**Pneumatic long-stroke guided slide for a gripper carriage**

**Who and why**
- The buyer runs handling machines two shifts a day and keeps this slide as a spare.
- It carries a gripper out to its work and back. A fitter must be able to swap it and renew its air seals with hand tools.

**Targets**
- 300 a year; middle price.
- Stroke 384 mm at up to 500 mm/s, level.
- Payload 2 kg at the front ends, tool plate included; they may sag 1 mm at most at full reach.
- 110 N usable push and pull at 5.5 bar.
- No metal-to-metal knock at either end.
- Retracted, at most 650 long, 150 wide and 50 mm high, leads apart. At most 4.5 kg.

**Must fit**
- Carriage: four M6 screws, 90 mm apart along the stroke and 119 mm across. 6 mm dowels in the same rows: 19 mm behind the right front screw, 13 mm ahead of the left rear one.
- Some carriages seat the underside on a plate, with a window on the centreline for an air connection, 40 mm along the stroke and 28 across, its middle 56 mm behind the front screws. Others hold the top face on two rails along the screw rows.
- Tool plate (the machine's own): three points in a row, 19 mm from either seat. The outer two take M8 screws, 92 mm apart; the middle one is a male M6 thread, 16 mm long. Retracted, all end 40 mm ahead of the front screws.

**Supply and signals**
- Filtered air, 4 to 7 bar, G1/8 (ISO 228). The machine has the valve and throttles.
- 24 V DC signals for retracted, extended and about 40 mm before extended, each on an M8 three-pin plug (IEC 61076-2-104).
- Indoors, with dust and fine chips.

**Maker**
- A small machine shop. It has no grinding or chroming, and no budget for moulds or casting tools.

**Design reasoning**

**What the load asks for**

The tool plate fixes much of the layout: two guides 92 mm apart, a rod midway, all 19 mm from either seat. So the body is 38 mm high, and a cylinder drives between two sliding shafts.

The worst case is full reach, with the shaft ends 409 mm ahead of the block. Each shaft carries half of 2 kg, 9.8 N. I put a bush at each end of a 122 mm block, with centres 96 mm apart and the front one 422 mm behind the load. For a 16 mm shaft, I = π × 16⁴/64 = 3,217 mm⁴. The payload's sag is 9.8 × 422² × 518 / (3 × 205,000 × 3,217) = 0.46 mm. The shaft's own weight adds about 0.12 mm, and 0.03 mm of play in the bushes about 0.13 mm at the tip. That makes 0.7 mm. A 12 mm shaft has under a third of the stiffness: the payload alone would bend it 1.4 mm. So 16 mm it is.

Ball bushes would run more freely, but dust, chips and two shifts of end blows suit them badly. I take flanged composite bushes, 16 × 18 × 17, with a wiper outside each. They cost force. At full reach the four bushes carry about 260 N between them, and at a friction coefficient of 0.15 that is 39 N. With the seals I allow 46 N.

**Force, and why I make the cylinder**

The pull is the weaker way, since the rod takes area from the piston. A 20 mm bore with a 6 mm rod has 286 mm²; at 5.5 bar that is 157 N, and 111 N after friction. The push is 173 N. A 16 mm bore pulls only 95 N before friction.

A bought ISO 6432 cylinder would save work. But the largest with an M6 rod end is the 16 mm size, and the 20 mm size has an M8 rod end, which the tool plate doesn't take. So I build a tie-rod cylinder from square bar and drawn tube, which needs no tooling at 300 a year.

The rod pushes 220 N at 7 bar with 445 mm from the middle of its bush to its tip. Taken as pinned, it buckles at π² × 205,000 × 63.6 / 445² = 650 N, three times the load. A 5 mm rod would keep a factor of only 1.4.

**Where the cylinder sits**

The cylinder is 500 mm long over its ends. Bolted behind the block, it would bring the slide to 647 mm, leaving 3 mm of the limit. So I cut a notch, 69.5 × 42 mm, into the back of the block and seat the cylinder on the web that remains. The shafts then set the length, at 590 mm.

The cylinder's nose passes through a 16 mm reamed hole in the web. An M14 × 1.5 nut holds it from the front, in a well 31 mm wide and 40 mm deep that takes a 21 mm socket. The nut's 20 N m would turn the cylinder, and its ports with it, so a 4 mm pin, 12 mm off the axis, enters the web. If it took all the torque it would see 1.7 kN, or 132 MPa in shear.

The front port faces down into the carriage plate's window; the rear one faces up.

**Ending the stroke quietly**

Payload, shafts and piston make about 4.1 kg. At 0.5 m/s that is 0.51 J, at both ends. If the piston did the stopping, the blow at the front end would pass through the rod's M4 stud. Instead, urethane pads 3.5 mm thick on the shafts land on the block's faces: one pad and steel collar behind the block, two pairs in front, each set held by a circlip. The piston still has 1.4 mm to go when they touch. Stopping 0.51 J in that distance takes 365 N on average, on top of the drive, so I also want air cushions.

A spear on each end of the piston enters a lip seal for the last 10 mm. The trapped air leaves through a 1.5 mm by-pass and a needle valve. To absorb 0.51 J in 10 mm against a 220 N push, the mean pressure is (51 + 220) / 264 mm² = 1.03 MPa, about 10 bar. The seals are rated for 16 bar, but the peak lies above this mean. It must be worked out before release, and the spears lengthened if it passes 16 bar. On the return, air lifts the lip and fills the cylinder freely.

**The pressure shell**

The tube is 304 stainless, 20 mm bore and 1 mm wall. It lets the piston's magnet reach the switches, and its hoop stress at 7 bar is only 7 MPa. Its length follows from 384 of stroke, 38.2 of piston, two 5 mm spigots and 1.4 mm spare at each end: 435 mm.

Four C45 tie rods clamp head, cushion blocks, tube and cap. At 0.5 N m each pulls about 830 N, or 3.3 kN together, against 220 N from the air. Their sleeve nuts are sunk in the cap.

**Switches**

Three bought magnetic switches, sealed and with moulded leads, sit on the tube. Each has a bracket that clamps to a tie rod, so a fitter can slide it to its point. The front one lies in the notch. The leads stand still, and none bends tighter than three times its 4.4 mm diameter.

**How it is made**

The block is milled from 6061-T6 plate in four set-ups. All three bores are reamed in one of them, since bores out of parallel would jam the shafts. Screw and dowel holes are the same in both faces.

The shafts are bar bought hardened and ground, cut with CBN or carbide and tapped in the soft core. The rod is bar bought ground and chromed. Head, cushion blocks and cap share one 28 mm square bar, turned first, then drilled on the mill. The needle retainers are turned from 7 mm hexagon bar. Pads are cut from sheet on a steel-rule die, which costs little.

**Assembly and service**

Bushes and wipers are pressed into the block. The cylinder is built on its front head: tie rods first, then front cushion block, rod, piston, tube, rear cushion block and cap. The rod goes in from the front, stud first, so its M6 thread doesn't pass the seal here. After a leak test the switches go on, the cylinder goes into the web, and the shafts follow with their stops.

For new piston and cushion seals, a fitter takes off the tool plate and the rod seal, cuts the cable tie, loosens the switch clamps, undoes four nuts and draws off cap, rear cushion block and tube, then piston and rod together, then the switches and the front cushion block. The rod seal snaps into the tip of the nose and comes out from the front, with the tool plate off. A new one has to pass over the M6 thread and the spanner flats, so the fitter tapes them first.

The needles' O-rings run in retainers that also keep the needles from being screwed right out. Pressed in, a retainer would cost a new cushion block with each worn ring, so each has an M6 × 0.5 thread and a 7 mm hexagon. The fitter counts the needle's turns to shut, takes off the retainer with a socket and the needle with a 2 mm key, and seals the retainer's thread afresh with low-strength sealant.

**Check against the brief**

- Stroke 384 mm: met, between the pads.
- 2 kg with at most 1 mm of sag: met by calculation for 0.03 mm of bush play, 0.7 mm. At about 0.09 mm of play it reaches the limit, so fitted bushes and the wear test must stay below that.
- 110 N at 5.5 bar: not shown. I get 111 N on the pull, with 7 N allowed for all seals and wipers. That margin rests on my friction allowance, so it is to be tested; if they drag more than 8 N, the bore must grow.
- 500 mm/s, and no metallic knock: to be tested with needles and throttles set. The pads must stop the load within 1.4 mm.
- Size: met, 590 × 132 × 42 mm against 650 × 150 × 50 mm.
- Mass: met. My first estimate is 3.6 kg; adding up the pieces gives about 3.8 kg, under the 4.5 kg allowed.
- Carriage, tool plate, ports and plugs: met. M6 holes at 90 × 119 mm, dowel holes 19 mm behind and 13 mm ahead of theirs, front port 8.5 mm ahead of the window's middle; M8 threads 92 mm apart, M6 × 16 between them, all ending 40 mm ahead of the front screws; G1/8; M8 three-pin.
- Swap with hand tools: met; tool plate, four screws, two air lines and three plugs come off.
- Air to 7 bar: met for the supply, with 16 bar seals and 7 MPa in the tube, but open for the cushions' peak; each cylinder is leak tested.
- Three signals: to be tested. The brackets slide to their points, but the front one has only 0.5 mm left toward the front, and at full extension the magnet stands 4 mm behind that switch's middle.
- Seals renewed with hand tools: met, also for the two needle O-rings, whose retainers unscrew.
- Wear over two shifts in dust: to be tested.
- Middle price: not costed; parts and shop hours must be added up before release.

Some weak spots stay open. On a plate, the front needle can be reached only through the window. The front switch stands 4 mm above the top face, and its lead about 7 mm, so that face needs rails, not a flat plate. The by-pass runs 0.6 mm from the cushion seal's groove, so the first blocks must be checked for drill drift. Without air nothing holds the load, and the pads can pinch a finger against the block; the machine must guard both, which the buyer has yet to confirm. Until the tool plate is on, rod and shafts slide and turn separately.

design.py (build123d, millimetres) builds the pieces and their assembly, and ends with product, the parts list, where each made piece names the folder of its shop programs. Its other words: bodies: what moves as one, the first standing still; joins: how the copies of a body hold; joints: a tree, each at 0 in the pose drawn; flexible: thin and springy; stops: copies that meet at the end of a range; cables: drawn only; order: each copy with the way it comes from, and how far; show: about six seconds of the product at work; stands: false if it is held, hung or bolted down; mounted: what a wall, door or bench holds; hosted: borne by the machine named in part_of; part_of: the larger machine; in_place: wound, tied or threaded where it sits; yearly: how many are made in a year; spec: the ratings, loads, sizes and flows of such a product; drives: what moves each axis; tools: tool points with their payload. Part 1 of 2:

FILE: design.py
"""Long-stroke pneumatic guided slide: a 20 bore tie-rod cylinder with air cushions between two 16 mm guide shafts.

It is a spare for a larger machine, whose tool plate ties the piston rod and the two shafts together.
"""
import math

from build123d import *


# ---- Block: x = 0 is its front face, and all three axes lie at half its height
BLOCK_L, BLOCK_W, BLOCK_H = 122, 132, 38
AXIS_Z = BLOCK_H / 2
EDGE, SMALL_EDGE, CORNER_R = 0.4, 0.3, 0.6  # edge breaks
NOTCH_L, NOTCH_W, NOTCH_R = 69.5, 42, 6.5
WEB = BLOCK_L - NOTCH_L
RELIEF_R, RELIEF_IN, RELIEF_Y = 11, 5, 5  # round relief in the notch's end wall
RELIEF_DEPTH = 8
ROW_Y = 59.5
MOUNT_XS = (-105, -15)
MOUNT_M, MOUNT_PITCH, MOUNT_SINK = 6, 1, 6.6  # ISO M6
MOUNT_DEPTH = 14  # the holes go through, and are tapped from both faces
DOWEL_D = 6  # H7, for ISO 8734 dowels
DOWEL_FRONT_X, DOWEL_REAR_X, SLOT_L = -34, -92, 9.5
DOWEL_DEPTH, DOWEL_DRILLED, SLOT_DEPTH = 8, 9, 5  # the underside has the same holes and slot
# The underside seats flat on the host, with a window of 40 x 28 in its plate for the front port and needle.
# The top face seats on two rails, which leave the notch and its switch free.
MOUNTS = [(x, side * ROW_Y) for side in (-1, 1) for x in MOUNT_XS]
DOWELS = [(DOWEL_FRONT_X, -ROW_Y), (DOWEL_REAR_X, ROW_Y)]
PILOT_D = 16  # H7, centres the cylinder
NUT_WELL_D, NUT_WELL_DEPTH = 31, 40  # takes a 21 mm socket
PIN_D, PIN_L, PIN_AT = 4, 10, -8.5  # an ISO 2338 pin clocks the cylinder and takes the nut's torque
PIN_SEAT, PIN_DRILLED, PIN_HOLE_D = 5, 5.5, 4.1  # H7 in the head, and a slip fit in the web

# ---- Guides
SHAFT_D, SHAFT_L, SHAFT_Y, SHAFT_OUT = 16, 590, 46, 25
RUN_PLAY = 0.03  # shafts and piston rod are bar that is sold ground to h6; this is what the bushes' bores have over it when pressed in
SHAFT_CHAMFER = 0.5
SHAFT_ROLL = 30  # the flat and the cross hole look this far below level
FLAT_FROM, FLAT_L, FLAT_DEPTH = 4, 15, 1.3
CROSS_D, CROSS_FROM = 4, 5
SHAFT_M, SHAFT_PITCH, SHAFT_TAPPED, SHAFT_DRILLED = 8, 1.25, 22, 26  # ISO M8 in both ends
SHAFT_MOUTH_D, SHAFT_MOUTH_L = 8.5, 8  # the thread begins behind the cross hole
BUSH_OD, BUSH_L, BUSH_FLANGE, BUSH_WALL = 18, 17, 24, 1  # ISO 3547 flanged bush in an H7 bore
WIPER_D, WIPER_T, WIPER_GRIP = 25, 3, 0.2  # its seat clears the bush's flange; its rubber rim is oversize
WIPER_SEAT = BUSH_WALL + WIPER_T + 1

# ---- Stops: a urethane pad on a steel collar, one pair behind the block and two in front of it
STROKE = 384
STOP_D, PAD_T, COLLAR_T = 35, 3.5, 3
PAD_BORE, COLLAR_BORE = SHAFT_D - 0.6, SHAFT_D + 0.1  # the pad grips the shaft
STOP_T = PAD_T + COLLAR_T
REAR_STOP_X = -BLOCK_L - STROKE
CLIP_T, CLIP_GROOVE_D, CLIP_GROOVE_W = 1, 15.2, 1.1  # DIN 471 16 x 1
CLIP_XS = (REAR_STOP_X - STOP_T - CLIP_GROOVE_W, 2 * STOP_T)  # rear flank of each groove

# ---- Cylinder
BORE, TUBE_OD, TUBE_L = 20, 22, 435
TUBE_LEAD = (0.35, 1)  # lead-in for the seals, across and along
HEAD_W, HEAD_R = 28, 0.5
HEAD_L, CUSHION_L, CAP_L = 20, 15, 15
HEAD_X = -WEB
TUBE_FRONT_X = HEAD_X - HEAD_L - CUSHION_L
TUBE_REAR_X = TUBE_FRONT_X - TUBE_L
CAP_X = TUBE_REAR_X - CUSHION_L
SLIP = 0.04  # off every pilot
LEAD_IN = 0.5
CORD, GLAND = 1.5, 1.2  # static O-rings and the room that they are squeezed to
BOSS_D, BOSS_L = 15, 2  # head and cap sit in the cushion blocks, on an O-ring
SPIGOT_D, SPIGOT_L = BORE - 0.2, 5
SPIGOT_GROOVE_Z, SPIGOT_GROOVE_W = 1.2, 2.1
PASSAGE_D, CAP_ROOM, HEAD_ROOM = 9, 11, 4  # air passage; its floor in the cap and in the head
PORT_D, PORT_PITCH, PORT_DRILL = 9.728, 0.907, 8.8  # ISO 228 G1/8
PORT_TAPPED, PORT_DRILLED = 7, 10.5
NOSE_L, NOSE_PILOT_L, NOSE_M, NOSE_PITCH = 27, 9.5, 14, 1.5  # ISO M14 x 1.5
NOSE_NUT_AF, NOSE_NUT_H = 21, 12.8  # ISO 8673
NOSE_RELIEF_D, NOSE_RELIEF_W, NOSE_CHAMFER = 11.7, 3, 1
ROD_BUSH_OD, ROD_BUSH_L, ROD_BUSH_Z = 8, 10, 11.5  # ISO 3547 bush in an H7 bore, on the clean side of the seal
ROD_HOLE_D = 6.4
ROD_CUP, PISTON_CUP, CUSHION_CUP = (6, 10, 3), (14, BORE, 3), (8, 11, 2.5)  # U-cups: inside, outside, height
CUP_PLAY = 0.5  # a groove is this much longer than its cup
NOSE_MOUTH_D, NOSE_LIP = 8.2, 1  # the bush passes this lip; the rod seal snaps in behind it, and is changed from the front
ROD_WIPER_L = 1.4  # the rod seal's wiper lip stands out of the mouth
ROD_SEAL_Z, ROD_GROOVE_W = NOSE_L - NOSE_LIP, ROD_CUP[2] + CUP_PLAY
CUSHION_LIP = 1  # land in front of the cushion seal

# ---- Tie rods
TIE_AT, TIE_D = 10.25, 3.5
TIES = [(a * TIE_AT, b * TIE_AT) for a in (-1, 1) for b in (-1, 1)]
TIE_HOLE_D, TIE_SINK_D = 3.7, 5  # a rod enters each of its holes by a countersink
TIE_M, TIE_PITCH, TIE_STUD, TIE_RELIEF_D, TIE_RELIEF_W = 3, 0.5, 8, 2.3, 1.2  # ISO M3 at both ends
TIE_SLOT_W, TIE_SLOT_DEPTH = 0.4, 1  # ISO 4766 screwdriver slot, in the rear end
TIE_TAPPED, TIE_DRILLED = 10.5, 12.5
TIE_NUT_D, TIE_NUT_L, TIE_NUT_HEX, TIE_NUT_SOCKET = 5.3, 10, 3, 3  # sleeve nuts, sunk in the cap, at 0.5 N m
TIE_WELL_D, TIE_WELL_DEPTH = 5.5, 10.3
TIE_NUT_X = CAP_X - CAP_L + TIE_WELL_DEPTH
TIE_FRONT_X = HEAD_X - HEAD_L + TIE_STUD + (TIE_SINK_D - TIE_D) / 2  # the rod's shoulder seats in the head's countersink
TIE_L = 484

# ---- Cushion needle; heights are from the cylinder's axis
NEEDLE_AT, NEEDLE_POST_D, NEEDLE_TOP = 4.5, 3.6, 17
RECESS_D, RECESS_DEPTH = 14, 0.8
RECESS_Z = HEAD_W / 2 - RECESS_DEPTH
NEEDLE_HEX, NEEDLE_SOCKET = 2, 2
NEEDLE_M, NEEDLE_PITCH = 3, 0.35  # ISO M3 x 0.35
NEEDLE_TAPPED_TO, NEEDLE_DRILLED_TO = 5, 4.4  # the tap goes four pitches past the thread of the shut needle
NEEDLE_D, NEEDLE_HEAD_TO, NEEDLE_SHOULDER = 4.4, 10.8, 13.4  # the head, which carries the O-ring
NEEDLE_GROOVE_D, NEEDLE_GROOVE_Z, NEEDLE_GROOVE_W, NEEDLE_CORD = 3, 11.4, 1.4, 1
NEEDLE_THREAD_FROM, NEEDLE_THREAD_TO, NEEDLE_RELIEF_D = 9.8, 6.6, 2.5
NEEDLE_STEM_D, NEEDLE_CONE, NEEDLE_TIP_D, NEEDLE_TIP = 1.8, 4.8, 0.5, 3.6  # as set, about a turn and a half open
# A screwed-in retainer is the O-ring's bore. Its lip stops the needle's shoulder three turns from shut, with the O-ring still inside.
RETAINER_HEX, RETAINER_TOP, RETAINER_MOUTH_D = 7, 14.8, NEEDLE_POST_D + 0.2
RETAINER_M, RETAINER_PITCH, RETAINER_RELIEF_D, RETAINER_RELIEF_W = 6, 0.5, 5.3, 0.6  # M6 x 0.5 at 0.3 N m, with low-strength thread sealant
RETAINER_TO, RETAINER_TAPPED_TO, RETAINER_DRILLED_TO = 10.3, 10.2, 9.4
NEEDLE_GLAND_D, NEEDLE_STOP = 4.5, 14
BLEED_D, BLEED_AT = 1.5, 5.2  # by-pass round the cushion seal

# ---- Piston and rod
ROD_D, ROD_M, ROD_PITCH, ROD_THREAD_L = 6, 6, 1, 16  # ISO M6
ROD_FLATS, ROD_FLATS_FROM, ROD_FLATS_L = 5, 17.5, 6
ROD_STUD_M, ROD_STUD_PITCH, ROD_STUD_L, ROD_RELIEF_D, ROD_RELIEF_W = 4, 0.7, 8, 3, 1.4  # ISO M4 at 1.2 N m
ROD_RAMP_D, ROD_RAMP_L = 5.5, 0.9  # the rod goes through its seal stud first, and this ramp opens the lips
ROD_PILOT_L = 8  # the rod stands this deep in an H7 bore of the piston
PISTON_D, PISTON_L, PISTON_CAP_L, PISTON_FLANGE = BORE - 0.6, 9, 25, 2.5
PISTON_TAPPED, PISTON_DRILLED = 18.5, 20.5  # from the spear's tip
PISTON_FLATS, PISTON_HEX, PISTON_SOCKET = 17, 4, 4  # a spanner holds the piston, and a key drives its cap
PISTON_PILOT_D, PISTON_PILOT_L = 11, 3  # H7 in the cap; the piston seats on its floor
SPEAR_D, SPEAR_L, SPEAR_TAPER, SPEAR_TIP_D = 8, 16, 3, 7
PISTON_M, PISTON_PITCH, PISTON_STUD_L, PISTON_RELIEF_D, PISTON_RELIEF_W = 8, 1.25, 12, 6.3, 2  # ISO M8 at 4 N m
PISTON_CAP_TAPPED, PISTON_CAP_DRILLED = 18, 20.5
MAGNET_OD, MAGNET_ID, MAGNET_T = 19, 12, 4
WEAR_OD, WEAR_ID, WEAR_L = BORE - 0.25, 17, 12
RING_PLAY = 0.2  # magnet and wear ring, round their seats and along them
HUB_L = MAGNET_T + RING_PLAY
OVERTRAVEL = (TUBE_L - 2 * SPIGOT_L - STROKE - PISTON_L - HUB_L - PISTON_CAP_L) / 2  # the pads land before the piston does
PISTON_X = TUBE_FRONT_X - SPIGOT_L - OVERTRAVEL - STROKE
PISTON_CAP_X = PISTON_X - PISTON_L - HUB_L
ROD_X = PISTON_X + SPEAR_L - ROD_PILOT_L
ROD_L = SHAFT_OUT - ROD_X

# ---- Cylinder switches, bought sealed, with lead and plug; y and z are from the cylinder's axis
SWITCH_XS = (-479, -151.5, -101)  # retracted, nearly extended, extended
SWITCH_TURNS = (0, 180, 0)  # the middle one's lead leaves to the rear
SWITCH_L, SWITCH_W, SWITCH_H, SWITCH_R = 26, 10, 9.5, 1
SWITCH_Y, SWITCH_Z = -2, TUBE_OD / 2
LENS_D, LENS_H = 4.8, 2.2
LEAD_D, LEAD_Z = 4.4, 5.7
JACKET_X = 10.5  # the lead is moulded in from here

# ---- Switch brackets
BRACKET_TOP, BRACKET_NEAR, BRACKET_FAR = 23, -13.2, 5.5
SKIRT_Z, LUG_Z, RIB_Z, BACK_Z = 7.5, 9.5, 9.5, 12  # undersides; from the near side to the far they come as lug, skirt, rib and back
POCKET_NEAR, POCKET_FAR, POCKET_Z = SWITCH_Y - SWITCH_W / 2, SWITCH_Y + SWITCH_W / 2 + 0.3, SWITCH_Z + SWITCH_H
SET_M, SET_PITCH, SET_L, SET_Z = 3, 0.5, 5, 16.5  # a set screw in the tab, at 0.05 N m, presses the switch on the pocket's near wall
ROD_SLOT_W, ROD_SLOT_Z = TIE_D + 0.1, TIE_AT + TIE_D / 2
LUG_W, LUG_Y, LUG_TOP = 9.2, -19.5, 18.7
TAB_W, TAB_Y = 17, 8.3
ROOT_R = 1.6  # roots of lug and tab
SCOOP_D, SCOOP_Y, WINDOW_D = 9.2, -14, 5.6
SCREW_Y, SCREW_Z, SCREW_HOLE_D, SCREW_WELL_D = -15.5, 16, 3.4, 6
SCREW_M, SCREW_PITCH, SCREW_L = 3, 0.5, 14  # ISO 4762 M3 x 14, at 1 N m
JAW_W, JAW_T, JAW_TOE, JAW_Z = 8.8, 3, -9.5, TIE_AT - TIE_D / 2
HEEL_W, HEEL_Z = 1, JAW_Z + 0.1  # the jaw is a lever: it meets the tie rod first, and the screw draws it up against this heel
# The jaw's foot bears on the tube below the tie rod, so the bracket can't swing up, and the rod springs the switch onto the tube.
FOOT_Y, FOOT_ROOT_R, FOOT_NIP = -12.3, 3, 0.04
FOOT_R, FOOT_Z = TUBE_OD / 2 - FOOT_NIP, JAW_Z - JAW_T - FOOT_ROOT_R
FOOT_TIP, FOOT_TOP = (-math.sqrt(FOOT_R**2 - FOOT_Z**2), FOOT_Z), (JAW_TOE, math.sqrt(FOOT_R**2 - JAW_TOE**2))

# ---- Plugs, sleeves and tie
PORT_PLUG_D, PORT_PLUG_T, PORT_PLUG_L = 17, 1.2, 6
PORT_PLUG_STEM = PORT_D + 0.08  # it jams on the thread's crests, and is drawn at the major diameter like the thread
GRIP_L, GRIP_D, GRIP_TAIL_D = 30, 9.4, 7.6  # IEC 61076-2-104 M8 plug
RING_L, RING_D, PLUG_NOSE_L = 6.5, 9.6, 7.5
PLUG_M, PLUG_PITCH, PLUG_BORE, PLUG_PIN_R = 8, 1, 5.6, 1.7
SLEEVE_L, LABEL_L, SLEEVE_D = 42, 56, 5.2
STRAP_X, STRAP_W, STRAP_T = -221, 2.5, 1

UP = (Align.CENTER, Align.CENTER, Align.MIN)
DOWN = (Align.CENTER, Align.CENTER, Align.MAX)
CONE = math.tan(math.radians(31))  # height of a 118 degree drill point over its radius


def section(*points):
    """Half a section through the z axis, from (diameter, z) points."""
    with BuildSketch(Plane.XZ) as sketch:
        with BuildLine():
            Polyline(*[(d / 2, z) for d, z in points], close=True)
        make_face()
    return sketch.sketch


def groove(inner, outer, z, width):
    """A square groove from z upward, between two diameters."""
    revolve(section((inner, z), (outer, z), (outer, z + width), (inner, z + width)), Axis.Z, mode=Mode.SUBTRACT)


def well(d, depth):
    """A flat-bottomed hole down from the current locations."""
    Cylinder(d / 2, depth, align=DOWN, mode=Mode.SUBTRACT)


def drilled(d, depth):
    """A hole that ends in the drill's point."""
    well(d, depth)
    with Locations(Location((0, 0, -depth), (180, 0, 0))):
        Cone(d / 2, 0, d / 2 * CONE, align=UP, mode=Mode.SUBTRACT)


def sink(d, size):
    """A 45 degree chamfer at the mouth of a hole."""
    Cone(d / 2, d / 2 + size, size, align=DOWN, mode=Mode.SUBTRACT)


def tapped(d, pitch, depth, drill_depth):
    """A blind thread and the rest of its core hole."""
    well(d, depth)
    drilled(core(d, pitch), drill_depth)


def core(d, pitch):
    """The tap drill."""
    return round(d - pitch + 0.01, 1)


def box(x0, x1, y0, y1, z0, z1, mode=Mode.ADD):
    with Locations((x0, y0, z0)):
        Box(x1 - x0, y1 - y0, z1 - z0, align=Align.MIN, mode=mode)


def facing(at, way):
    return Plane(at, z_dir=way)


# ---------------------------------------------------------------- block and guides

def make_block():
    top = BLOCK_H / 2
    with BuildPart() as block:
        with BuildSketch() as plan:
            Rectangle(BLOCK_L, BLOCK_W, align=(Align.MAX, Align.CENTER))
            with Locations((-WEB, 0)):
                Rectangle(NOTCH_L, NOTCH_W, align=(Align.MAX, Align.CENTER), mode=Mode.SUBTRACT)
            fillet(plan.vertices().filter_by_position(Axis.X, -WEB - 1, -WEB + 1), NOTCH_R)
            fillet(plan.vertices().group_by(Axis.X)[0] + plan.vertices().group_by(Axis.X)[-1], CORNER_R)
        extrude(amount=top, both=True)
        chamfer(block.edges().group_by(Axis.Z)[0] + block.edges().group_by(Axis.Z)[-1], EDGE)
        with Locations((-WEB + RELIEF_IN - RELIEF_R, RELIEF_Y, top)):
            well(2 * RELIEF_R, RELIEF_DEPTH)
            sink(2 * RELIEF_R, EDGE)
        # guide bores, with a seat for bush flange and wiper at each end
        with Locations(*[facing((x, y, 0), (way, 0, 0)) for x, way in ((0, 1), (-BLOCK_L, -1)) for y in (-SHAFT_Y, SHAFT_Y)]):
            well(BUSH_OD, BLOCK_L / 2)
            well(WIPER_D, WIPER_SEAT)
            sink(WIPER_D, EDGE)
            with Locations((0, 0, -WIPER_SEAT)):
                sink(BUSH_OD, BUSH_WALL)
        # the cylinder's pilot bore, the well for its nut, and the hole for its pin
        with Locations(facing((0, 0, 0), (1, 0, 0))):
            well(PILOT_D, WEB)
            well(NUT_WELL_D, NUT_WELL_DEPTH)
            sink(NUT_WELL_D, EDGE)
        with Locations(facing((-WEB, 0, 0), (-1, 0, 0))):
            sink(PILOT_D, LEAD_IN)
        with Locations(facing((-WEB, PIN_AT, PIN_AT), (-1, 0, 0))):
            well(PIN_HOLE_D, WEB - NUT_WELL_DEPTH)
            sink(PIN_HOLE_D, EDGE)
        # the two mounting faces
        for way in (1, -1):
            with Locations(*[facing((x, y, way * top), (0, 0, way)) for x, y in MOUNTS]):
                well(core(MOUNT_M, MOUNT_PITCH), top)
                well(MOUNT_M, MOUNT_DEPTH)
                sink(MOUNT_M, (MOUNT_SINK - MOUNT_M) / 2)
            with Locations(*[facing((x, y, way * top), (0, 0, way)) for x, y in DOWELS]):
                well(DOWEL_D, DOWEL_DEPTH)
                drilled(DOWEL_D - 0.2, DOWEL_DRILLED)
                sink(DOWEL_D, (MOUNT_SINK - MOUNT_M) / 2)
            with BuildSketch(Plane.XY.offset(way * top)):
                with Locations((DOWEL_FRONT_X, ROW_Y)):
                    SlotOverall(SLOT_L, DOWEL_D, rotation=90)
            extrude(amount=-way * SLOT_DEPTH, mode=Mode.SUBTRACT)
    return block.part


def make_guide_shaft():
    """The front end is at z = 0."""
    with BuildPart() as shaft:
        Cylinder(SHAFT_D / 2, SHAFT_L, align=DOWN)
        chamfer(shaft.edges().filter_by(GeomType.CIRCLE), SHAFT_CHAMFER)
        for x in CLIP_XS:
            groove(CLIP_GROOVE_D, SHAFT_D + 1, x - SHAFT_OUT, CLIP_GROOVE_W)
        with Locations(Plane.XY, facing((0, 0, -SHAFT_L), (0, 0, -1))):
            tapped(SHAFT_M, SHAFT_PITCH, SHAFT_TAPPED, SHAFT_DRILLED)
            well(SHAFT_MOUTH_D, SHAFT_MOUTH_L)
            sink(SHAFT_MOUTH_D, LEAD_IN)
        with Locations(facing((-SHAFT_D / 2, 0, -CROSS_FROM), (-1, 0, 0))):
            well(CROSS_D, SHAFT_D)
        box(-SHAFT_D, FLAT_DEPTH - SHAFT_D / 2, -SHAFT_D, SHAFT_D, FLAT_FROM - SHAFT_L, FLAT_FROM + FLAT_L - SHAFT_L, Mode.SUBTRACT)
    return shaft.part


def make_stop_collar():
    with BuildPart() as collar:
        with BuildSketch():
            Circle(STOP_D / 2)
            Circle(COLLAR_BORE / 2, mode=Mode.SUBTRACT)
        extrude(amount=COLLAR_T)
        chamfer(collar.edges().filter_by(GeomType.CIRCLE).group_by(SortBy.RADIUS)[-1], EDGE)
        with Locations(facing((0, 0, 0), (0, 0, -1))):  # the other side stays square for the circlip
            sink(COLLAR_BORE, EDGE)
    return collar.part


def make_stop_pad():
    with BuildPart() as pad:
        with BuildSketch():
            Circle(STOP_D / 2)
            Circle(PAD_BORE / 2, mode=Mode.SUBTRACT)
        extrude(amount=PAD_T)
    return pad.part


# ---------------------------------------------------------------- cylinder

def square(length):
    """The square bar of head, cushion block and cap, down from z = 0."""
    with BuildSketch() as bar:
        RectangleRounded(HEAD_W, HEAD_W, HEAD_R)
    extrude(bar.sketch, amount=-length)


def boss(z, way):
    """The pilot that enters a cushion block."""
    d, end = BOSS_D - SLIP, z + way * BOSS_L
    revolve(section((0, z), (d, z), (d, end - way * EDGE), (d - 2 * EDGE, end), (0, end)), Axis.Z)


def tie_sinks(z, way, d):
    """The lead-ins of the four tie rod holes, in the face at z."""
    with Locations(*[facing((x, y, z), (0, 0, way)) for x, y in TIES]):
        sink(d, (TIE_SINK_D - d) / 2)


def port(z, side):
    with Locations(facing((0, side * HEAD_W / 2, z), (0, side, 0))):
        well(PORT_D, PORT_TAPPED)
        drilled(PORT_DRILL, PORT_DRILLED)
        sink(PORT_D, EDGE)


def make_front_head():
    """It seats on the block at z = 0, with its nose toward +z."""
    pilot = PILOT_D - SLIP
    with BuildPart() as head:
        square(HEAD_L)
        boss(-HEAD_L, -1)
        revolve(section((0, 0), (pilot, 0), (pilot, NOSE_PILOT_L - LEAD_IN), (pilot - 2 * LEAD_IN, NOSE_PILOT_L), (NOSE_M, NOSE_PILOT_L),
                        (NOSE_M, NOSE_L - NOSE_CHAMFER), (NOSE_M - 2 * NOSE_CHAMFER, NOSE_L), (0, NOSE_L)), Axis.Z)
        groove(NOSE_RELIEF_D, PILOT_D, NOSE_PILOT_L, NOSE_RELIEF_W)
        with Locations((0, 0, NOSE_L)):
            well(ROD_HOLE_D, NOSE_L + HEAD_L)
            well(ROD_BUSH_OD, NOSE_L - ROD_BUSH_Z)
            well(NOSE_MOUTH_D, NOSE_LIP)
            sink(NOSE_MOUTH_D, SMALL_EDGE)
        groove(0, ROD_CUP[1], ROD_SEAL_Z - ROD_GROOVE_W, ROD_GROOVE_W)
        with Locations((0, 0, ROD_SEAL_Z - ROD_GROOVE_W)):
            sink(ROD_BUSH_OD, SMALL_EDGE)
        with Locations((PIN_AT, PIN_AT)):
            well(PIN_D, PIN_SEAT)
            well(PIN_D - 0.2, PIN_DRILLED)
            sink(PIN_D, SMALL_EDGE)
        with Locations(facing((0, 0, -HEAD_L - BOSS_L), (0, 0, -1))):
            well(PASSAGE_D, HEAD_L + BOSS_L - HEAD_ROOM)
        port(-HEAD_L / 2, -1)  # on the underside
        with Locations(*[facing((x, y, -HEAD_L), (0, 0, -1)) for x, y in TIES]):
            tapped(TIE_M, TIE_PITCH, TIE_TAPPED, TIE_DRILLED)
        tie_sinks(-HEAD_L, -1, TIE_M)
    return head.part


def make_cushion_block():
    """The tube seats at z = 0, and the needle goes in from +y."""
    cup_groove = CUSHION_CUP[2] + CUP_PLAY
    with BuildPart() as block:
        square(CUSHION_L)
        revolve(section((0, 0), (SPIGOT_D, 0), (SPIGOT_D, SPIGOT_L - LEAD_IN), (SPIGOT_D - 2 * LEAD_IN, SPIGOT_L), (0, SPIGOT_L)), Axis.Z)
        groove(BORE - 2 * GLAND, BORE, SPIGOT_GROOVE_Z, SPIGOT_GROOVE_W)
        with Locations((0, 0, SPIGOT_L)):
            well(PASSAGE_D, SPIGOT_L + CUSHION_L)
            sink(PASSAGE_D, EDGE)
        groove(0, CUSHION_CUP[1], SPIGOT_L - CUSHION_LIP - cup_groove, cup_groove)
        with Locations(facing((0, 0, -CUSHION_L), (0, 0, -1))):
            well(BOSS_D, BOSS_L + GLAND)
            sink(BOSS_D, EDGE)
        with Locations(*TIES):
            well(TIE_HOLE_D, CUSHION_L)
        tie_sinks(0, 1, TIE_HOLE_D)
        tie_sinks(-CUSHION_L, -1, TIE_HOLE_D)
        # needle valve: recess, the retainer's thread, the needle's thread, seat, and the by-pass from the cylinder
        with Locations(facing((NEEDLE_AT, HEAD_W / 2, -CUSHION_L / 2), (0, 1, 0))):
            well(RECESS_D, RECESS_DEPTH)
            with Locations((0, 0, -RECESS_DEPTH)):
                well(RETAINER_M, RECESS_Z - RETAINER_TAPPED_TO)
                well(core(RETAINER_M, RETAINER_PITCH), RECESS_Z - RETAINER_DRILLED_TO)
                sink(RETAINER_M, 0.2)
                tapped(NEEDLE_M, NEEDLE_PITCH, RECESS_Z - NEEDLE_TAPPED_TO, RECESS_Z - NEEDLE_DRILLED_TO)
                drilled(BLEED_D, RECESS_Z - 0.5)
        with Locations((NEEDLE_AT, BLEED_AT, SPIGOT_L)):
            drilled(BLEED_D, SPIGOT_L + CUSHION_L / 2 - 0.5)
    return block.part


def make_rear_cap():
    """It meets the cushion block at z = 0."""
    with BuildPart() as cap:
        square(CAP_L)
        boss(0, 1)
        with Locations((0, 0, BOSS_L)):
            well(PASSAGE_D, BOSS_L + CAP_ROOM)
        port(-CAP_L / 2, 1)
        with Locations(*[facing((x, y, -CAP_L), (0, 0, -1)) for x, y in TIES]):
            well(TIE_HOLE_D, CAP_L)
            well(TIE_WELL_D, TIE_WELL_DEPTH)
            sink(TIE_WELL_D, SMALL_EDGE)
        tie_sinks(0, 1, TIE_HOLE_D)
    return cap.part


def make_cylinder_tube():
    across, along = TUBE_LEAD
    with BuildPart() as tube:
        revolve(section((BORE + 2 * across, 0), (TUBE_OD, 0), (TUBE_OD, TUBE_L), (BORE + 2 * across, TUBE_L), (BORE, TUBE_L - along), (BORE, along)), Axis.Z)
    return tube.part


def make_tie_rod():
    """The front end is at z = 0."""
    with BuildPart() as rod:
        Cylinder(TIE_M / 2, TIE_L, align=DOWN)
        chamfer(rod.edges().filter_by(GeomType.CIRCLE), EDGE)
        with Locations((0, 0, -TIE_STUD)):
            Cylinder(TIE_D / 2, TIE_L - 2 * TIE_STUD, align=DOWN)
        for z in (-TIE_STUD, TIE_STUD - TIE_L - TIE_RELIEF_W):
            groove(TIE_RELIEF_D, TIE_D, z, TIE_RELIEF_W)
        with Locations((0, 0, -TIE_L)):
            Box(TIE_D, TIE_SLOT_W, TIE_SLOT_DEPTH, align=UP, mode=Mode.SUBTRACT)
    return rod.part


def hex_socket(z, across, depth):
    """A broached socket down from z, over a pilot hole with chip room."""
    with Locations((0, 0, z)):
        drilled(across + 0.05, depth + 0.5)
    with BuildSketch(Plane.XY.offset(z)) as hexagon:
        RegularPolygon(across / 2, 6, major_radius=False)
    extrude(hexagon.sketch, amount=-depth, mode=Mode.SUBTRACT)


def make_tie_rod_nut():
    """It bears at z = 0."""
    with BuildPart() as nut:
        Cylinder(TIE_NUT_D / 2, TIE_NUT_L, align=UP)
        chamfer(nut.edges().filter_by(GeomType.CIRCLE).sort_by(Axis.Z)[-1], 0.3)
        Cylinder(TIE_M / 2, TIE_NUT_L, align=UP, mode=Mode.SUBTRACT)
        hex_socket(TIE_NUT_L, TIE_NUT_HEX, TIE_NUT_SOCKET)
    return nut.part


NEEDLE_OUTLINE = [(NEEDLE_TIP_D, NEEDLE_TIP), (NEEDLE_STEM_D, NEEDLE_CONE), (NEEDLE_STEM_D, NEEDLE_THREAD_TO), (NEEDLE_RELIEF_D, NEEDLE_THREAD_TO),
                  (NEEDLE_M, NEEDLE_THREAD_TO + 0.25), (NEEDLE_M, NEEDLE_HEAD_TO), (NEEDLE_D - 0.4, NEEDLE_HEAD_TO), (NEEDLE_D, NEEDLE_HEAD_TO + 0.2), (NEEDLE_D, NEEDLE_SHOULDER)]


def make_cushion_needle():
    with BuildPart() as needle:
        revolve(section((0, NEEDLE_TIP), *NEEDLE_OUTLINE, (NEEDLE_POST_D, NEEDLE_SHOULDER), (NEEDLE_POST_D, NEEDLE_TOP), (0, NEEDLE_TOP)), Axis.Z)
        chamfer(needle.edges().filter_by(GeomType.CIRCLE).sort_by(Axis.Z)[-1], 0.3)
        groove(NEEDLE_RELIEF_D, NEEDLE_D, NEEDLE_THREAD_FROM, NEEDLE_HEAD_TO - NEEDLE_THREAD_FROM)
        groove(NEEDLE_GROOVE_D, NEEDLE_GLAND_D, NEEDLE_GROOVE_Z, NEEDLE_GROOVE_W)
        hex_socket(NEEDLE_TOP, NEEDLE_HEX, NEEDLE_SOCKET)
    return needle.part


# from the lower end: the thread, its relief and the hexagon's corners; the lead-in for the O-ring, its bore and the stop
RETAINER_OUTSIDE = [(RETAINER_M - 2 * SMALL_EDGE, RETAINER_TO), (RETAINER_M, RETAINER_TO + SMALL_EDGE), (RETAINER_M, RECESS_Z - RETAINER_RELIEF_W),
                    (RETAINER_RELIEF_D, RECESS_Z - RETAINER_RELIEF_W), (RETAINER_RELIEF_D, RECESS_Z), (RETAINER_HEX + 1.2, RECESS_Z),
                    (RETAINER_HEX + 1.2, RETAINER_TOP - 0.4), (RETAINER_HEX - 0.2, RETAINER_TOP)]
RETAINER_INSIDE = [(NEEDLE_GLAND_D + LEAD_IN, RETAINER_TO), (NEEDLE_GLAND_D, RETAINER_TO + LEAD_IN), (NEEDLE_GLAND_D, NEEDLE_STOP), (RETAINER_MOUTH_D, NEEDLE_STOP)]


def make_needle_retainer():
    """Drawn at the needle's heights."""
    with BuildPart() as retainer:
        with BuildSketch():
            RegularPolygon(RETAINER_HEX / 2, 6, major_radius=False)
        extrude(amount=NEEDLE_TOP)
        revolve(section(*RETAINER_OUTSIDE, (RETAINER_MOUTH_D, RETAINER_TOP), *RETAINER_INSIDE[::-1]), Axis.Z, mode=Mode.INTERSECT)
    return retainer.part


ROD_PILOT = [(ROD_RAMP_D, 0), (ROD_D - SLIP, ROD_RAMP_L), (ROD_D - SLIP, ROD_PILOT_L), (ROD_D, ROD_PILOT_L + LEAD_IN)]


def make_piston_rod():
    """Its shoulder meets the piston at z = 0."""
    with BuildPart() as rod:
        revolve(section((0, 0), *ROD_PILOT, (ROD_D, ROD_L), (0, ROD_L)), Axis.Z)
        Cylinder(ROD_STUD_M / 2, ROD_STUD_L, align=DOWN)
        chamfer(rod.edges().filter_by(GeomType.CIRCLE).sort_by(Axis.Z)[0], LEAD_IN)
        chamfer(rod.edges().filter_by(GeomType.CIRCLE).sort_by(Axis.Z)[-1], 0.7)
        groove(ROD_RELIEF_D, ROD_D, -ROD_RELIEF_W, ROD_RELIEF_W)
        with Locations(*[(0, side * (ROD_FLATS + ROD_D) / 2, ROD_L - ROD_FLATS_FROM) for side in (-1, 1)]):
            Box(ROD_D, ROD_D, ROD_FLATS_L, align=DOWN, mode=Mode.SUBTRACT)
    return rod.part


# the cushion spear and the flange behind it, from the tip; both halves of the piston have them
SPEAR_OUTLINE = [(SPEAR_TIP_D, SPEAR_L), (SPEAR_D, SPEAR_L - SPEAR_TAPER), (SPEAR_D, 0), (PISTON_D - 2 * LEAD_IN, 0), (PISTON_D, -LEAD_IN)]
PISTON_GROOVE_W = PISTON_CUP[2] + CUP_PLAY
HUB_D, WEAR_SEAT_D = MAGNET_ID - RING_PLAY, WEAR_ID - RING_PLAY / 2


PISTON_SEAT_Z = -PISTON_L - HUB_L - PISTON_PILOT_L
PISTON_TIP_Z = PISTON_SEAT_Z - PISTON_STUD_L
# from the stud's tip: the thread, the pilot that centres the cap, and the magnet's hub
PISTON_BACK = [(PISTON_M - 1.8, PISTON_TIP_Z), (PISTON_M, PISTON_TIP_Z + 0.9), (PISTON_M, PISTON_SEAT_Z),
               (PISTON_PILOT_D - SLIP - 2 * SMALL_EDGE, PISTON_SEAT_Z), (PISTON_PILOT_D - SLIP, PISTON_SEAT_Z + SMALL_EDGE),
               (PISTON_PILOT_D - SLIP, -PISTON_L - MAGNET_T), (HUB_D, SMALL_EDGE - PISTON_L - MAGNET_T), (HUB_D, -PISTON_L)]


def make_piston():
    """The front half: its face is at z = 0, and the magnet sits on its hub."""
    with BuildPart() as piston:
        revolve(section((0, SPEAR_L), *SPEAR_OUTLINE, (PISTON_D, -PISTON_L), *PISTON_BACK[::-1], (0, PISTON_TIP_Z)), Axis.Z)
        groove(PISTON_CUP[0], BORE, -PISTON_FLANGE - PISTON_GROOVE_W, PISTON_GROOVE_W)
        groove(PISTON_RELIEF_D, HUB_D, PISTON_SEAT_Z - PISTON_RELIEF_W, PISTON_RELIEF_W)
        with Locations((0, 0, SPEAR_L)):
            well(ROD_D, ROD_PILOT_L)
            sink(ROD_D, 0.2)
            tapped(ROD_STUD_M, ROD_STUD_PITCH, PISTON_TAPPED, PISTON_DRILLED)
        with Locations(*[(0, side * (PISTON_FLATS + BORE) / 2) for side in (-1, 1)]):
            Box(BORE, BORE, PISTON_FLANGE, align=DOWN, mode=Mode.SUBTRACT)
    return piston.part


def make_piston_cap():
    """The rear half: its face is at z = 0, and it carries the wear ring."""
    seat = WEAR_L + RING_PLAY - PISTON_CAP_L
    with BuildPart() as cap:
        revolve(section((0, SPEAR_L), *SPEAR_OUTLINE, (PISTON_D, seat), (WEAR_SEAT_D, seat), (WEAR_SEAT_D, EDGE - PISTON_CAP_L),
                        (WEAR_SEAT_D - 2 * EDGE, -PISTON_CAP_L), (0, -PISTON_CAP_L)), Axis.Z)
        groove(PISTON_CUP[0], BORE, -PISTON_FLANGE - PISTON_GROOVE_W, PISTON_GROOVE_W)
        with Locations(facing((0, 0, -PISTON_CAP_L), (0, 0, -1))):
            tapped(PISTON_M, PISTON_PITCH, PISTON_CAP_TAPPED, PISTON_CAP_DRILLED)
            well(PISTON_PILOT_D, PISTON_PILOT_L)
            sink(PISTON_PILOT_D, EDGE)
        hex_socket(SPEAR_L, PISTON_HEX, PISTON_SOCKET)
    return cap.part


def make_wear_ring():
    with BuildPart() as ring:
        Cylinder(WEAR_OD / 2, WEAR_L, align=UP)
        chamfer(ring.edges().filter_by(GeomType.CIRCLE), EDGE)
        Cylinder(WEAR_ID / 2, WEAR_L, align=UP, mode=Mode.SUBTRACT)
    return ring.part


# ---------------------------------------------------------------- switch clamps

BRACKET_PLAN = [(SWITCH_L / 2, BRACKET_FAR), (TAB_W / 2, BRACKET_FAR), (TAB_W / 2, TAB_Y), (-TAB_W / 2, TAB_Y), (-TAB_W / 2, BRACKET_FAR), (-SWITCH_L / 2, BRACKET_FAR),
                (-SWITCH_L / 2, BRACKET_NEAR), (-LUG_W / 2, BRACKET_NEAR), (-LUG_W / 2, LUG_Y), (LUG_W / 2, LUG_Y), (LUG_W / 2, BRACKET_NEAR), (SWITCH_L / 2, BRACKET_NEAR)]
BRACKET_ROOTS = [BRACKET_PLAN[k] for k in (1, 4, 7, 10)]
BRACKET_R = 0.6


def make_switch_bracket():
    """Drawn about the cylinder's axis."""
    x, cut = SWITCH_L / 2, Mode.SUBTRACT
    with BuildPart() as bracket:
        with BuildSketch(Plane.XY.offset(SKIRT_Z)) as plan:
            Polygon(*BRACKET_PLAN, align=None)
            for corner in BRACKET_PLAN:
                fillet(plan.vertices().sort_by_distance(plan.workplanes[0].to_local_coords((*corner, SKIRT_Z)))[0], ROOT_R if corner in BRACKET_ROOTS else BRACKET_R)
        extrude(amount=BRACKET_TOP - SKIRT_Z)
        # underside: tie rod slot, switch pocket, and the seat of the jaw with its heel
        box(-x, x, -TIE_AT, TAB_Y, SKIRT_Z, RIB_Z, cut)
        box(-x, x, SWITCH_Y, TAB_Y, SKIRT_Z, BACK_Z, cut)
        box(-x, x, -TIE_AT - ROD_SLOT_W / 2, -TIE_AT + ROD_SLOT_W / 2, SKIRT_Z, ROD_SLOT_Z, cut)
        box(-x, x, POCKET_NEAR, POCKET_FAR, SKIRT_Z, POCKET_Z, cut)
        box(-x, x, LUG_Y, BRACKET_NEAR, SKIRT_Z, HEEL_Z, cut)
        box(-x, x, LUG_Y + HEEL_W, BRACKET_NEAR, SKIRT_Z, LUG_Z, cut)
        box(-LUG_W / 2, LUG_W / 2, LUG_Y + HEEL_W, -TIE_AT, SKIRT_Z, LUG_Z, cut)
        # top: the lug's step, the scoop for the key, the screw's well and the lamp's window
        box(-x, x, LUG_Y, BRACKET_NEAR, LUG_TOP, BRACKET_TOP, cut)
        with Locations((0, SCOOP_Y, BRACKET_TOP)):
            well(SCOOP_D, BRACKET_TOP - LUG_TOP)
        with Locations((0, SCREW_Y, LUG_TOP)):
            well(SCREW_WELL_D, LUG_TOP - SCREW_Z)
            well(SCREW_HOLE_D, LUG_TOP - SKIRT_Z)
        with Locations((0, SWITCH_Y, BRACKET_TOP)):
            well(WINDOW_D, BRACKET_TOP - POCKET_Z)
        with Locations(facing((0, TAB_Y, SET_Z), (0, 1, 0))):
            well(SET_M, TAB_Y - POCKET_FAR)
    return bracket.part


def make_switch_jaw():
    """Drawn about the cylinder's axis."""
    under, root = JAW_Z - JAW_T, (FOOT_Y - FOOT_ROOT_R, JAW_Z - JAW_T)
    with BuildPart() as jaw:
        with BuildSketch(Plane.YZ):
            with BuildLine():
                Polyline(root, (LUG_Y, under), (LUG_Y, JAW_Z), (JAW_TOE, JAW_Z), FOOT_TOP)
                RadiusArc(FOOT_TOP, FOOT_TIP, -FOOT_R)
                Line(FOOT_TIP, (FOOT_Y, FOOT_Z))
                RadiusArc((FOOT_Y, FOOT_Z), root, -FOOT_ROOT_R)
            make_face()
        extrude(amount=JAW_W / 2, both=True)
        with Locations((0, SCREW_Y, JAW_Z)):
            well(SCREW_M, JAW_Z - FOOT_Z)
    return jaw.part


# ---------------------------------------------------------------- bought parts

def make_guide_bush():
    """The flange seats at z = 0."""
    with BuildPart() as bush:
        Cylinder(BUSH_OD / 2, BUSH_L - BUSH_WALL, align=DOWN)
        chamfer(bush.edges().filter_by(GeomType.CIRCLE).sort_by(Axis.Z)[0], 0.3)
        Cylinder(BUSH_FLANGE / 2, BUSH_WALL, align=UP)
        Cylinder((SHAFT_D + RUN_PLAY) / 2, 3 * BUSH_L, mode=Mode.SUBTRACT)
        fillet(bush.edges().filter_by(GeomType.CIRCLE).group_by(Axis.Z)[-1].sort_by(SortBy.RADIUS)[0], 0.9 * BUSH_WALL)
        Box(0.25, BUSH_FLANGE, 3 * BUSH_L, align=(Align.CENTER, Align.MAX, Align.CENTER), mode=Mode.SUBTRACT)  # the joint
    return bush.part


def make_shaft_wiper():
    with BuildPart() as wiper:
        revolve(section((WIPER_D - 0.4, 0), (WIPER_D + WIPER_GRIP, 0.6), (WIPER_D + WIPER_GRIP, WIPER_T), (SHAFT_D + 4, WIPER_T), (SHAFT_D + 3, WIPER_T / 2), (SHAFT_D + 0.6, WIPER_T),
                        (SHAFT_D - 0.3, WIPER_T - 0.3), (SHAFT_D + 2, 0)), Axis.Z)
    return wiper.part


def make_circlip():
    inner, lug, width, gap, ear = CLIP_GROOVE_D / 2, 3.7, 2.2, 3.3, 3.4
    across = (gap + ear) / 2
    with BuildPart() as clip:
        with BuildSketch() as flat:
            with Locations((0, 0.2 * width)):
                Circle(inner + 0.8 * width)
            with Locations((-across, -0.6 * inner), (across, -0.6 * inner)):
                Rectangle(ear, inner + lug, align=(Align.CENTER, Align.MAX))
            Circle(inner + lug, mode=Mode.INTERSECT)
            Circle(inner, mode=Mode.SUBTRACT)
            Rectangle(gap, inner + 2 * lug, align=(Align.CENTER, Align.MAX), mode=Mode.SUBTRACT)
            fillet(flat.vertices(), 0.15 * width)
            with Locations((-across, -9), (across, -9)):
                Circle(0.85, mode=Mode.SUBTRACT)  # for the pliers
        extrude(amount=CLIP_T)
    return clip.part


def make_rod_bush():
    with BuildPart() as bush:
        Cylinder(ROD_BUSH_OD / 2, ROD_BUSH_L, align=UP)
        Cylinder((ROD_D + RUN_PLAY) / 2, ROD_BUSH_L, align=UP, mode=Mode.SUBTRACT)
        chamfer(bush.edges().filter_by(GeomType.CIRCLE), SMALL_EDGE)
        Box(0.15, ROD_BUSH_OD, 3 * ROD_BUSH_L, align=(Align.CENTER, Align.MAX, Align.CENTER), mode=Mode.SUBTRACT)  # the joint
    return bush.part


def make_u_cup(inside, outside, height):
    """The heel is at z = 0, and the lips, drawn free, open toward +z."""
    w, mid, free = outside - inside, (inside + outside) / 2, 0.4
    with BuildPart() as cup:
        revolve(section((mid, 0.5 * height), (mid - 0.2 * w, height), (inside + 0.1 * w, height), (inside - free, 0.85 * height), (inside + 0.05 * w, 0.4 * height), (inside + 0.05 * w, 0),
                        (outside - 0.05 * w, 0), (outside - 0.05 * w, 0.4 * height), (outside + free, 0.85 * height), (outside - 0.1 * w, height), (mid + 0.2 * w, height)), Axis.Z)
    return cup.part


def make_rod_seal():
    """A U-cup with a wiper lip on its heel."""
    with BuildPart() as seal:
        add(make_u_cup(*ROD_CUP))
        revolve(section((ROD_D + 0.6, 0), (ROD_D - 0.3, 0.1 - ROD_WIPER_L), (ROD_D + 0.4, -ROD_WIPER_L), (NOSE_MOUTH_D - 0.2, 0)), Axis.Z)
    return seal.part


def make_o_ring(bore, cord):
    with BuildPart() as ring:
        Torus((bore + cord) / 2, cord / 2)
    return ring.part


def make_magnet():
    with BuildPart() as magnet:
        Cylinder(MAGNET_OD / 2, MAGNET_T, align=UP)
        Cylinder(MAGNET_ID / 2, MAGNET_T, align=UP, mode=Mode.SUBTRACT)
        chamfer(magnet.edges().filter_by(GeomType.CIRCLE), 0.3)
    return magnet.part


def make_nose_nut():
    across, height = NOSE_NUT_AF, NOSE_NUT_H
    with BuildPart() as nut:
        with BuildSketch():
            RegularPolygon(across / 2, 6, major_radius=False)
        extrude(amount=height)
        revolve(section((NOSE_M, 0), (across, 0), (across + 4, 1.6), (across + 4, height - 1.6), (across, height), (NOSE_M, height)), Axis.Z, mode=Mode.INTERSECT)
    return nut.part


def make_head_pin():
    with BuildPart() as pin:
        Cylinder(PIN_D / 2, PIN_L, align=UP)
        chamfer(pin.edges().filter_by(GeomType.CIRCLE), EDGE)
    return pin.part


def make_cylinder_switch():
    """Its sensing face is at z = 0, and its lead leaves at +x."""
    with BuildPart() as switch:
        with BuildSketch():
            RectangleRounded(SWITCH_L, SWITCH_W, SWITCH_R)
        extrude(amount=SWITCH_H)
        with Locations((0, 0, SWITCH_H)):
            Cylinder(LENS_D / 2, LENS_H, align=UP)
        fillet(switch.edges().sort_by(Axis.Z)[-1], 1.2)
        with Locations(facing((SWITCH_L / 2, 0, LEAD_Z), (1, 0, 0))):
            well(LEAD_D, SWITCH_L / 2 - JACKET_X)
    return switch.part


def make_set_screw():
    with BuildPart() as screw:
        Cylinder(SET_M / 2, SET_L, align=DOWN)
        chamfer(screw.edges().filter_by(GeomType.CIRCLE).sort_by(Axis.Z)[0], 0.35)
        with BuildSketch():
            RegularPolygon(1.5 / 2, 6, major_radius=False)
        extrude(amount=-2, mode=Mode.SUBTRACT)
    return screw.part


def make_clamp_screw():
    with BuildPart() as screw:
        Cylinder(5.5 / 2, SCREW_M, align=UP)
        Cylinder(SCREW_M / 2, SCREW_L, align=DOWN)
        ends = screw.edges().filter_by(GeomType.CIRCLE).sort_by(Axis.Z)
        chamfer([ends[0], ends[-1]], 0.3)
        with BuildSketch(Plane.XY.offset(SCREW_M)):
            RegularPolygon(2.5 / 2, 6, major_radius=False)
        extrude(amount=-1.65, mode=Mode.SUBTRACT)
    return screw.part


def make_port_plug():
    """A shipping plug; its flange lies on the port's face at z = 0."""
    with BuildPart() as plug:
        revolve(section((0, PORT_PLUG_T), (PORT_PLUG_D, PORT_PLUG_T), (PORT_PLUG_D, 0), (PORT_PLUG_STEM, 0), (PORT_PLUG_STEM, 1.5 - PORT_PLUG_L), (PORT_DRILL - 0.3, -PORT_PLUG_L),
                        (PORT_D - 2.4, -PORT_PLUG_L), (PORT_D - 2.4, 0), (0, 0)), Axis.Z)
        fillet(plug.edges().sort_by(Axis.Z)[-1], 0.5)
    return plug.part

def make_plug_grip():
    """Moulded over the lead, which enters at z = 0 and runs up to the pins."""
    with BuildPart() as grip:
        revolve(section((LEAD_D, 0), (GRIP_TAIL_D - 1, 0), (GRIP_TAIL_D, 0.5), (GRIP_D, 0.45 * GRIP_L), (GRIP_D, GRIP_L - 0.5), (GRIP_D - 1, GRIP_L), (LEAD_D, GRIP_L)), Axis.Z)
        with Locations(*[(0, 0, GRIP_L - 3 - 2 * k) for k in range(6)]):  # shallow finger ribs
            Torus(GRIP_D / 2 + 1.1, 1.2, mode=Mode.SUBTRACT)
    return grip.part


def make_plug_ring():
    tip = RING_L + PLUG_NOSE_L
    with BuildPart() as ring:
        revolve(section((0, 0), (RING_D - 2, 0), (RING_D - 2, 0.6), (RING_D, 1), (RING_D, RING_L - 0.4), (RING_D - 0.8, RING_L), (PLUG_M, RING_L), (PLUG_M, tip - 0.6),
                        (PLUG_M - 1.2, tip), (PLUG_BORE, tip), (PLUG_BORE, RING_L), (0, RING_L)), Axis.Z)
        with PolarLocations(RING_D / 2 + 1.1, 20):  # knurl
            Cylinder(1.2, RING_L, align=UP, mode=Mode.SUBTRACT)
        with Locations((0, 0, RING_L)):
            with Locations((-PLUG_PIN_R, 0), (PLUG_PIN_R, 0), (0, PLUG_PIN_R)):  # pins 1, 3 and 4 go in one way only
                Cylinder(0.5, PLUG_NOSE_L - 1, align=UP)
    return ring.part


def make_sleeve(length):
    with BuildPart() as sleeve:
        Cylinder(SLEEVE_D / 2, length, align=UP)
        Cylinder(LEAD_D / 2, length, align=UP, mode=Mode.SUBTRACT)
    return sleeve.part


# what the tie is drawn round, as (y, z, diameter) from the cylinder's axis: three tie rods and the leads
STRAP_ROUND = [(-TIE_AT, -TIE_AT, TIE_D), (TIE_AT, -TIE_AT, TIE_D), (19, 9.8, 5.4), (5.2, 20.6, 5.6), (-9.3, 24.8, 5.6), (-TIE_AT, TIE_AT, TIE_D)]
STRAP_HEAD, STRAP_HEAD_AT, STRAP_HEAD_LEAN = (5, 3.6, 4.6), (4, 25.9), -16
STRAP_TAIL = [(4, 26.5, 0), (-9, 29.3, 2.6), (-16.5, 6.5, 5.8)]  # out of the head, over the leads, and its tip


def make_cable_tie():
    """Drawn in the y-z plane of the cylinder, as x and y."""
    root, crest, tip = map(Vector, STRAP_TAIL)
    hang = Plane(root, x_dir=crest - root, z_dir=(crest - root).cross(tip - root))
    with BuildPart() as tie:
        with BuildSketch():
            for y, z, d in STRAP_ROUND:
                with Locations((y, z)):
                    Circle(d / 2)
            bundle = make_hull()
            offset(amount=STRAP_T)
            add(bundle, mode=Mode.SUBTRACT)
        extrude(amount=STRAP_W / 2, both=True)
        with Locations(Location(STRAP_HEAD_AT, STRAP_HEAD_LEAN)):
            Box(*STRAP_HEAD)
        with BuildSketch(hang):
            with BuildLine():
                bend, end = hang.to_local_coords(crest), hang.to_local_coords(tip)
                FilletPolyline((0, 0), (bend.X + 5, 0), (end.X, end.Y), radius=6)
            trace(line_width=STRAP_T)
        extrude(amount=STRAP_W / 2 - 0.2, both=True)
    return tie.part


# ---------------------------------------------------------------- places

def on_axis(x, y=0, way=1):
    """A round piece along the slide, its z toward the front (way 1) or the rear (-1); its x is across."""
    return Location(Plane((x, y, AXIS_Z), x_dir=(0, 1, 0), z_dir=(way, 0, 0)))


SIDES = (-SHAFT_Y, SHAFT_Y)
GUIDE_ENDS = [on_axis(x, y, way) for y in SIDES for x, way in ((-WIPER_SEAT, 1), (WIPER_SEAT - BLOCK_L, -1))]
STOPS = [on_axis(x, y, way) for y in SIDES for x, way in ((REAR_STOP_X, -1), (0, 1), (STOP_T, 1))]
CLIPS = [on_axis(x, y, way) for y in SIDES for x, way in ((REAR_STOP_X - STOP_T, -1), (2 * STOP_T, 1))]
CUSHIONS = [on_axis(TUBE_FRONT_X, way=-1), on_axis(TUBE_REAR_X)]  # the front needle is underneath
NEEDLES = [place * Location((NEEDLE_AT, 0, -CUSHION_L / 2), (-90, 0, 0)) for place in CUSHIONS]
PISTON_HALVES = [on_axis(PISTON_X), on_axis(PISTON_CAP_X - PISTON_CAP_L, way=-1)]
PORTS = [Location((HEAD_X - HEAD_L / 2, 0, AXIS_Z - HEAD_W / 2), (180, 0, 0)), Location((CAP_X - CAP_L / 2, 0, AXIS_Z + HEAD_W / 2))]
BRACKETS = [Location((x, 0, AXIS_Z)) for x in SWITCH_XS]
SWITCHES = [place * Location((0, SWITCH_Y, SWITCH_Z), (0, 0, turn)) for place, turn in zip(BRACKETS, SWITCH_TURNS)]

HAIRPIN_R, HAIRPIN_RISE = 14.2, 14  # the front switch's lead turns back in the notch, and climbs over the block
HAIRPIN_PLANE = Plane((SWITCH_XS[2] + SWITCH_L / 2, SWITCH_Y, AXIS_Z + SWITCH_Z + LEAD_Z)).rotated((HAIRPIN_RISE, 0, 0))
HAIRPIN = [tuple(HAIRPIN_PLANE.from_local_coords((HAIRPIN_R * math.sin(a), HAIRPIN_R * (1 - math.cos(a))))) for a in map(math.radians, range(30, 181, 30))]
# A sleeve, a label or the plug makes the lead run straight from the point before it, toward the point that it names.
# The leads are looped up as shipped, but clear of the moving stops and bent no tighter than three diameters
ROUTES = [
    [(-434, 1, 36.5), ("sleeve", (-392, 3.5, 35.5)), (-346, 4, 33.5), (-297.5, 3, 33), (-262, 11, 33.5), (-225, 18, 29), (-184, 27, 31), (-171, 22, 39),
     (-162, 9.5, 44.5), (-163.5, -6.5, 45), (-173, -15, 41.5), (-191, -16, 36.5), (-227, -6.5, 34), (-265, -6, 35), (-298.5, -21, 38), (-328.5, -43, 40),
     (-357.5, -59, 36), (-389, -69, 25), (-425, -78.5, 13.5), ("label", (-479.5, -90, 6.5)), (-499, -87, 12), (-507, -79, 25.5), (-501, -72.5, 40.5),
     (-482.5, -68, 52.5), (-454, -63, 56), (-428, -64, 52), ("plug", (-342, -66, 44))],
    [(-193.5, -1.5, 35.5), ("sleeve", (-235, 0, 36)), (-269, 4, 37.5), (-307, 3.5, 38.5), (-345.5, 1, 41), (-392.5, -12, 43), (-446, -32.5, 47), (-472.3, -33.4, 41.4),
     (-489.5, -45.3, 39.3), (-491, -60.8, 38.1), (-477.5, -72.5, 37.5), ("label", (-423, -83.5, 41.5)), (-392.5, -69.5, 40.5), (-355.5, -49, 41.5), (-307.5, -25, 44),
     (-274.5, -7.5, 43), (-249.5, 1.5, 41.5), ("plug", (-165.5, 12.5, 36))],
    [*HAIRPIN, ("sleeve", (-130, 25.5, 42.7)), (-154, 19, 47.5), (-178.5, 8.5, 48), (-213.5, -6, 44),
     (-262, -29, 45), (-308.5, -60, 44), (-331.5, -71, 43), ("label", (-386.5, -79, 35.5)), (-417, -88.5, 41), (-448, -84.5, 42), (-465, -73, 44), (-471.5, -55.5, 42.5),
     (-466.5, -39.5, 38.5), (-455.5, -28.5, 31), (-440.5, -22.5, 20), (-422, -17.5, 9), (-403.5, -10, 3.5), (-385.5, 1, 2.5), (-364.5, 13.5, 3.5), (-340, 20, 5),
     ("plug", (-254, 20, 5))],  # its end lies low behind the cylinder
]


def spot(place, x, y, z):
    return (place * Location((x, y, z))).position


def lay_lead(switch, route):
    """A lead's points with their directions, and the places of what it carries."""
    out = switch.x_axis.direction
    points = [[spot(switch, x, 0, LEAD_Z), out] for x in (JACKET_X, SWITCH_L / 2)]
    carried = {"sleeve": [], "label": [], "plug": []}
    for step in route:
        if isinstance(step[0], str):
            kind, start = step[0], points[-1][0]
            way = points[-1][1] = (Vector(step[1]) - start).normalized()
            carried["label" if kind == "label" else "sleeve"].append(Location(facing(start, way)))
            if kind == "plug":
                carried["plug"].append(Location(facing(start + way * (SLEEVE_L + 0.5), way)))
            points.append([start + way * {"sleeve": SLEEVE_L, "label": LABEL_L, "plug": SLEEVE_L + 0.5 + GRIP_L}[kind], way])
        else:
            points.append([Vector(step), None])
    for (before, _), point, (after, _) in zip(points, points[1:], points[2:]):
        if point[1] is None:
            a, b = point[0] - before, after - point[0]
            point[1] = (a / a.dot(a) + b / b.dot(b)).normalized()
    return points, carried


def through(points):
    return [["frame", [round(v, 2) for v in at], [round(v, 3) for v in way]] for at, way in points]


LEADS = [lay_lead(switch, route) for switch, route in zip(SWITCHES, ROUTES)]
SLEEVES, LABELS, PLUGS = ([place for _, carried in LEADS for place in carried[kind]] for kind in ("sleeve", "label", "plug"))

if __name__ == "__main__":
    shaft, pad, collar, circlip = make_guide_shaft(), make_stop_pad(), make_stop_collar(), make_circlip()
    guide_bush, wiper = make_guide_bush(), make_shaft_wiper()
    cushion_block, needle, tie_rod, tie_nut = make_cushion_block(), make_cushion_needle(), make_tie_rod(), make_tie_rod_nut()
    cushion_seal, piston_seal, port_plug = make_u_cup(*CUSHION_CUP), make_u_cup(*PISTON_CUP), make_port_plug()
    tube_ring, boss_ring, needle_ring = make_o_ring(17.5, CORD), make_o_ring(12, CORD), make_o_ring(3, NEEDLE_CORD)
    bracket, jaw, screw = make_switch_bracket(), make_switch_jaw(), make_clamp_screw()
    switch, set_screw, retainer = make_cylinder_switch(), make_set_screw(), make_needle_retainer()
    grip, ring, sleeve, label = make_plug_grip(), make_plug_ring(), make_sleeve(SLEEVE_L), make_sleeve(LABEL_L)
    assembly = Compound(children=[
        Location((0, 0, AXIS_Z)) * make_block(),  # Block-1
        *[place * guide_bush for place in GUIDE_ENDS],  # Guide bush
        *[place * Pos(Z=BUSH_WALL) * wiper for place in GUIDE_ENDS],  # Shaft wiper
        *[on_axis(SHAFT_OUT, y) * Rot(Z=SHAFT_ROLL) * shaft for y in SIDES],  # Guide shaft
        *[place * pad for place in STOPS],  # Stop pad
        *[place * Pos(Z=PAD_T) * collar for place in STOPS],  # Stop collar
        *[place * circlip for place in CLIPS],  # Circlip
        on_axis(HEAD_X) * make_front_head(),  # Front head-1
        on_axis(-NUT_WELL_DEPTH) * make_nose_nut(),  # Nose nut-1
        on_axis(HEAD_X + ROD_BUSH_Z) * make_rod_bush(),  # Rod bush-1
        on_axis(HEAD_X + ROD_SEAL_Z, way=-1) * make_rod_seal(),  # Rod seal-1
        on_axis(HEAD_X - PIN_SEAT) * Pos(PIN_AT, PIN_AT) * make_head_pin(),  # Head pin-1
        *[place * cushion_block for place in CUSHIONS],  # Cushion block
        *[place * Pos(Z=SPIGOT_L - CUSHION_LIP - CUSHION_CUP[2] - CUP_PLAY) * cushion_seal for place in CUSHIONS],  # Cushion seal
        *[place * Pos(Z=SPIGOT_GROOVE_Z + SPIGOT_GROOVE_W / 2) * tube_ring for place in CUSHIONS],  # Tube O-ring
        *[place * Pos(Z=BOSS_L + GLAND / 2 - CUSHION_L) * boss_ring for place in CUSHIONS],  # Head O-ring
        *[place * needle for place in NEEDLES],  # Cushion needle
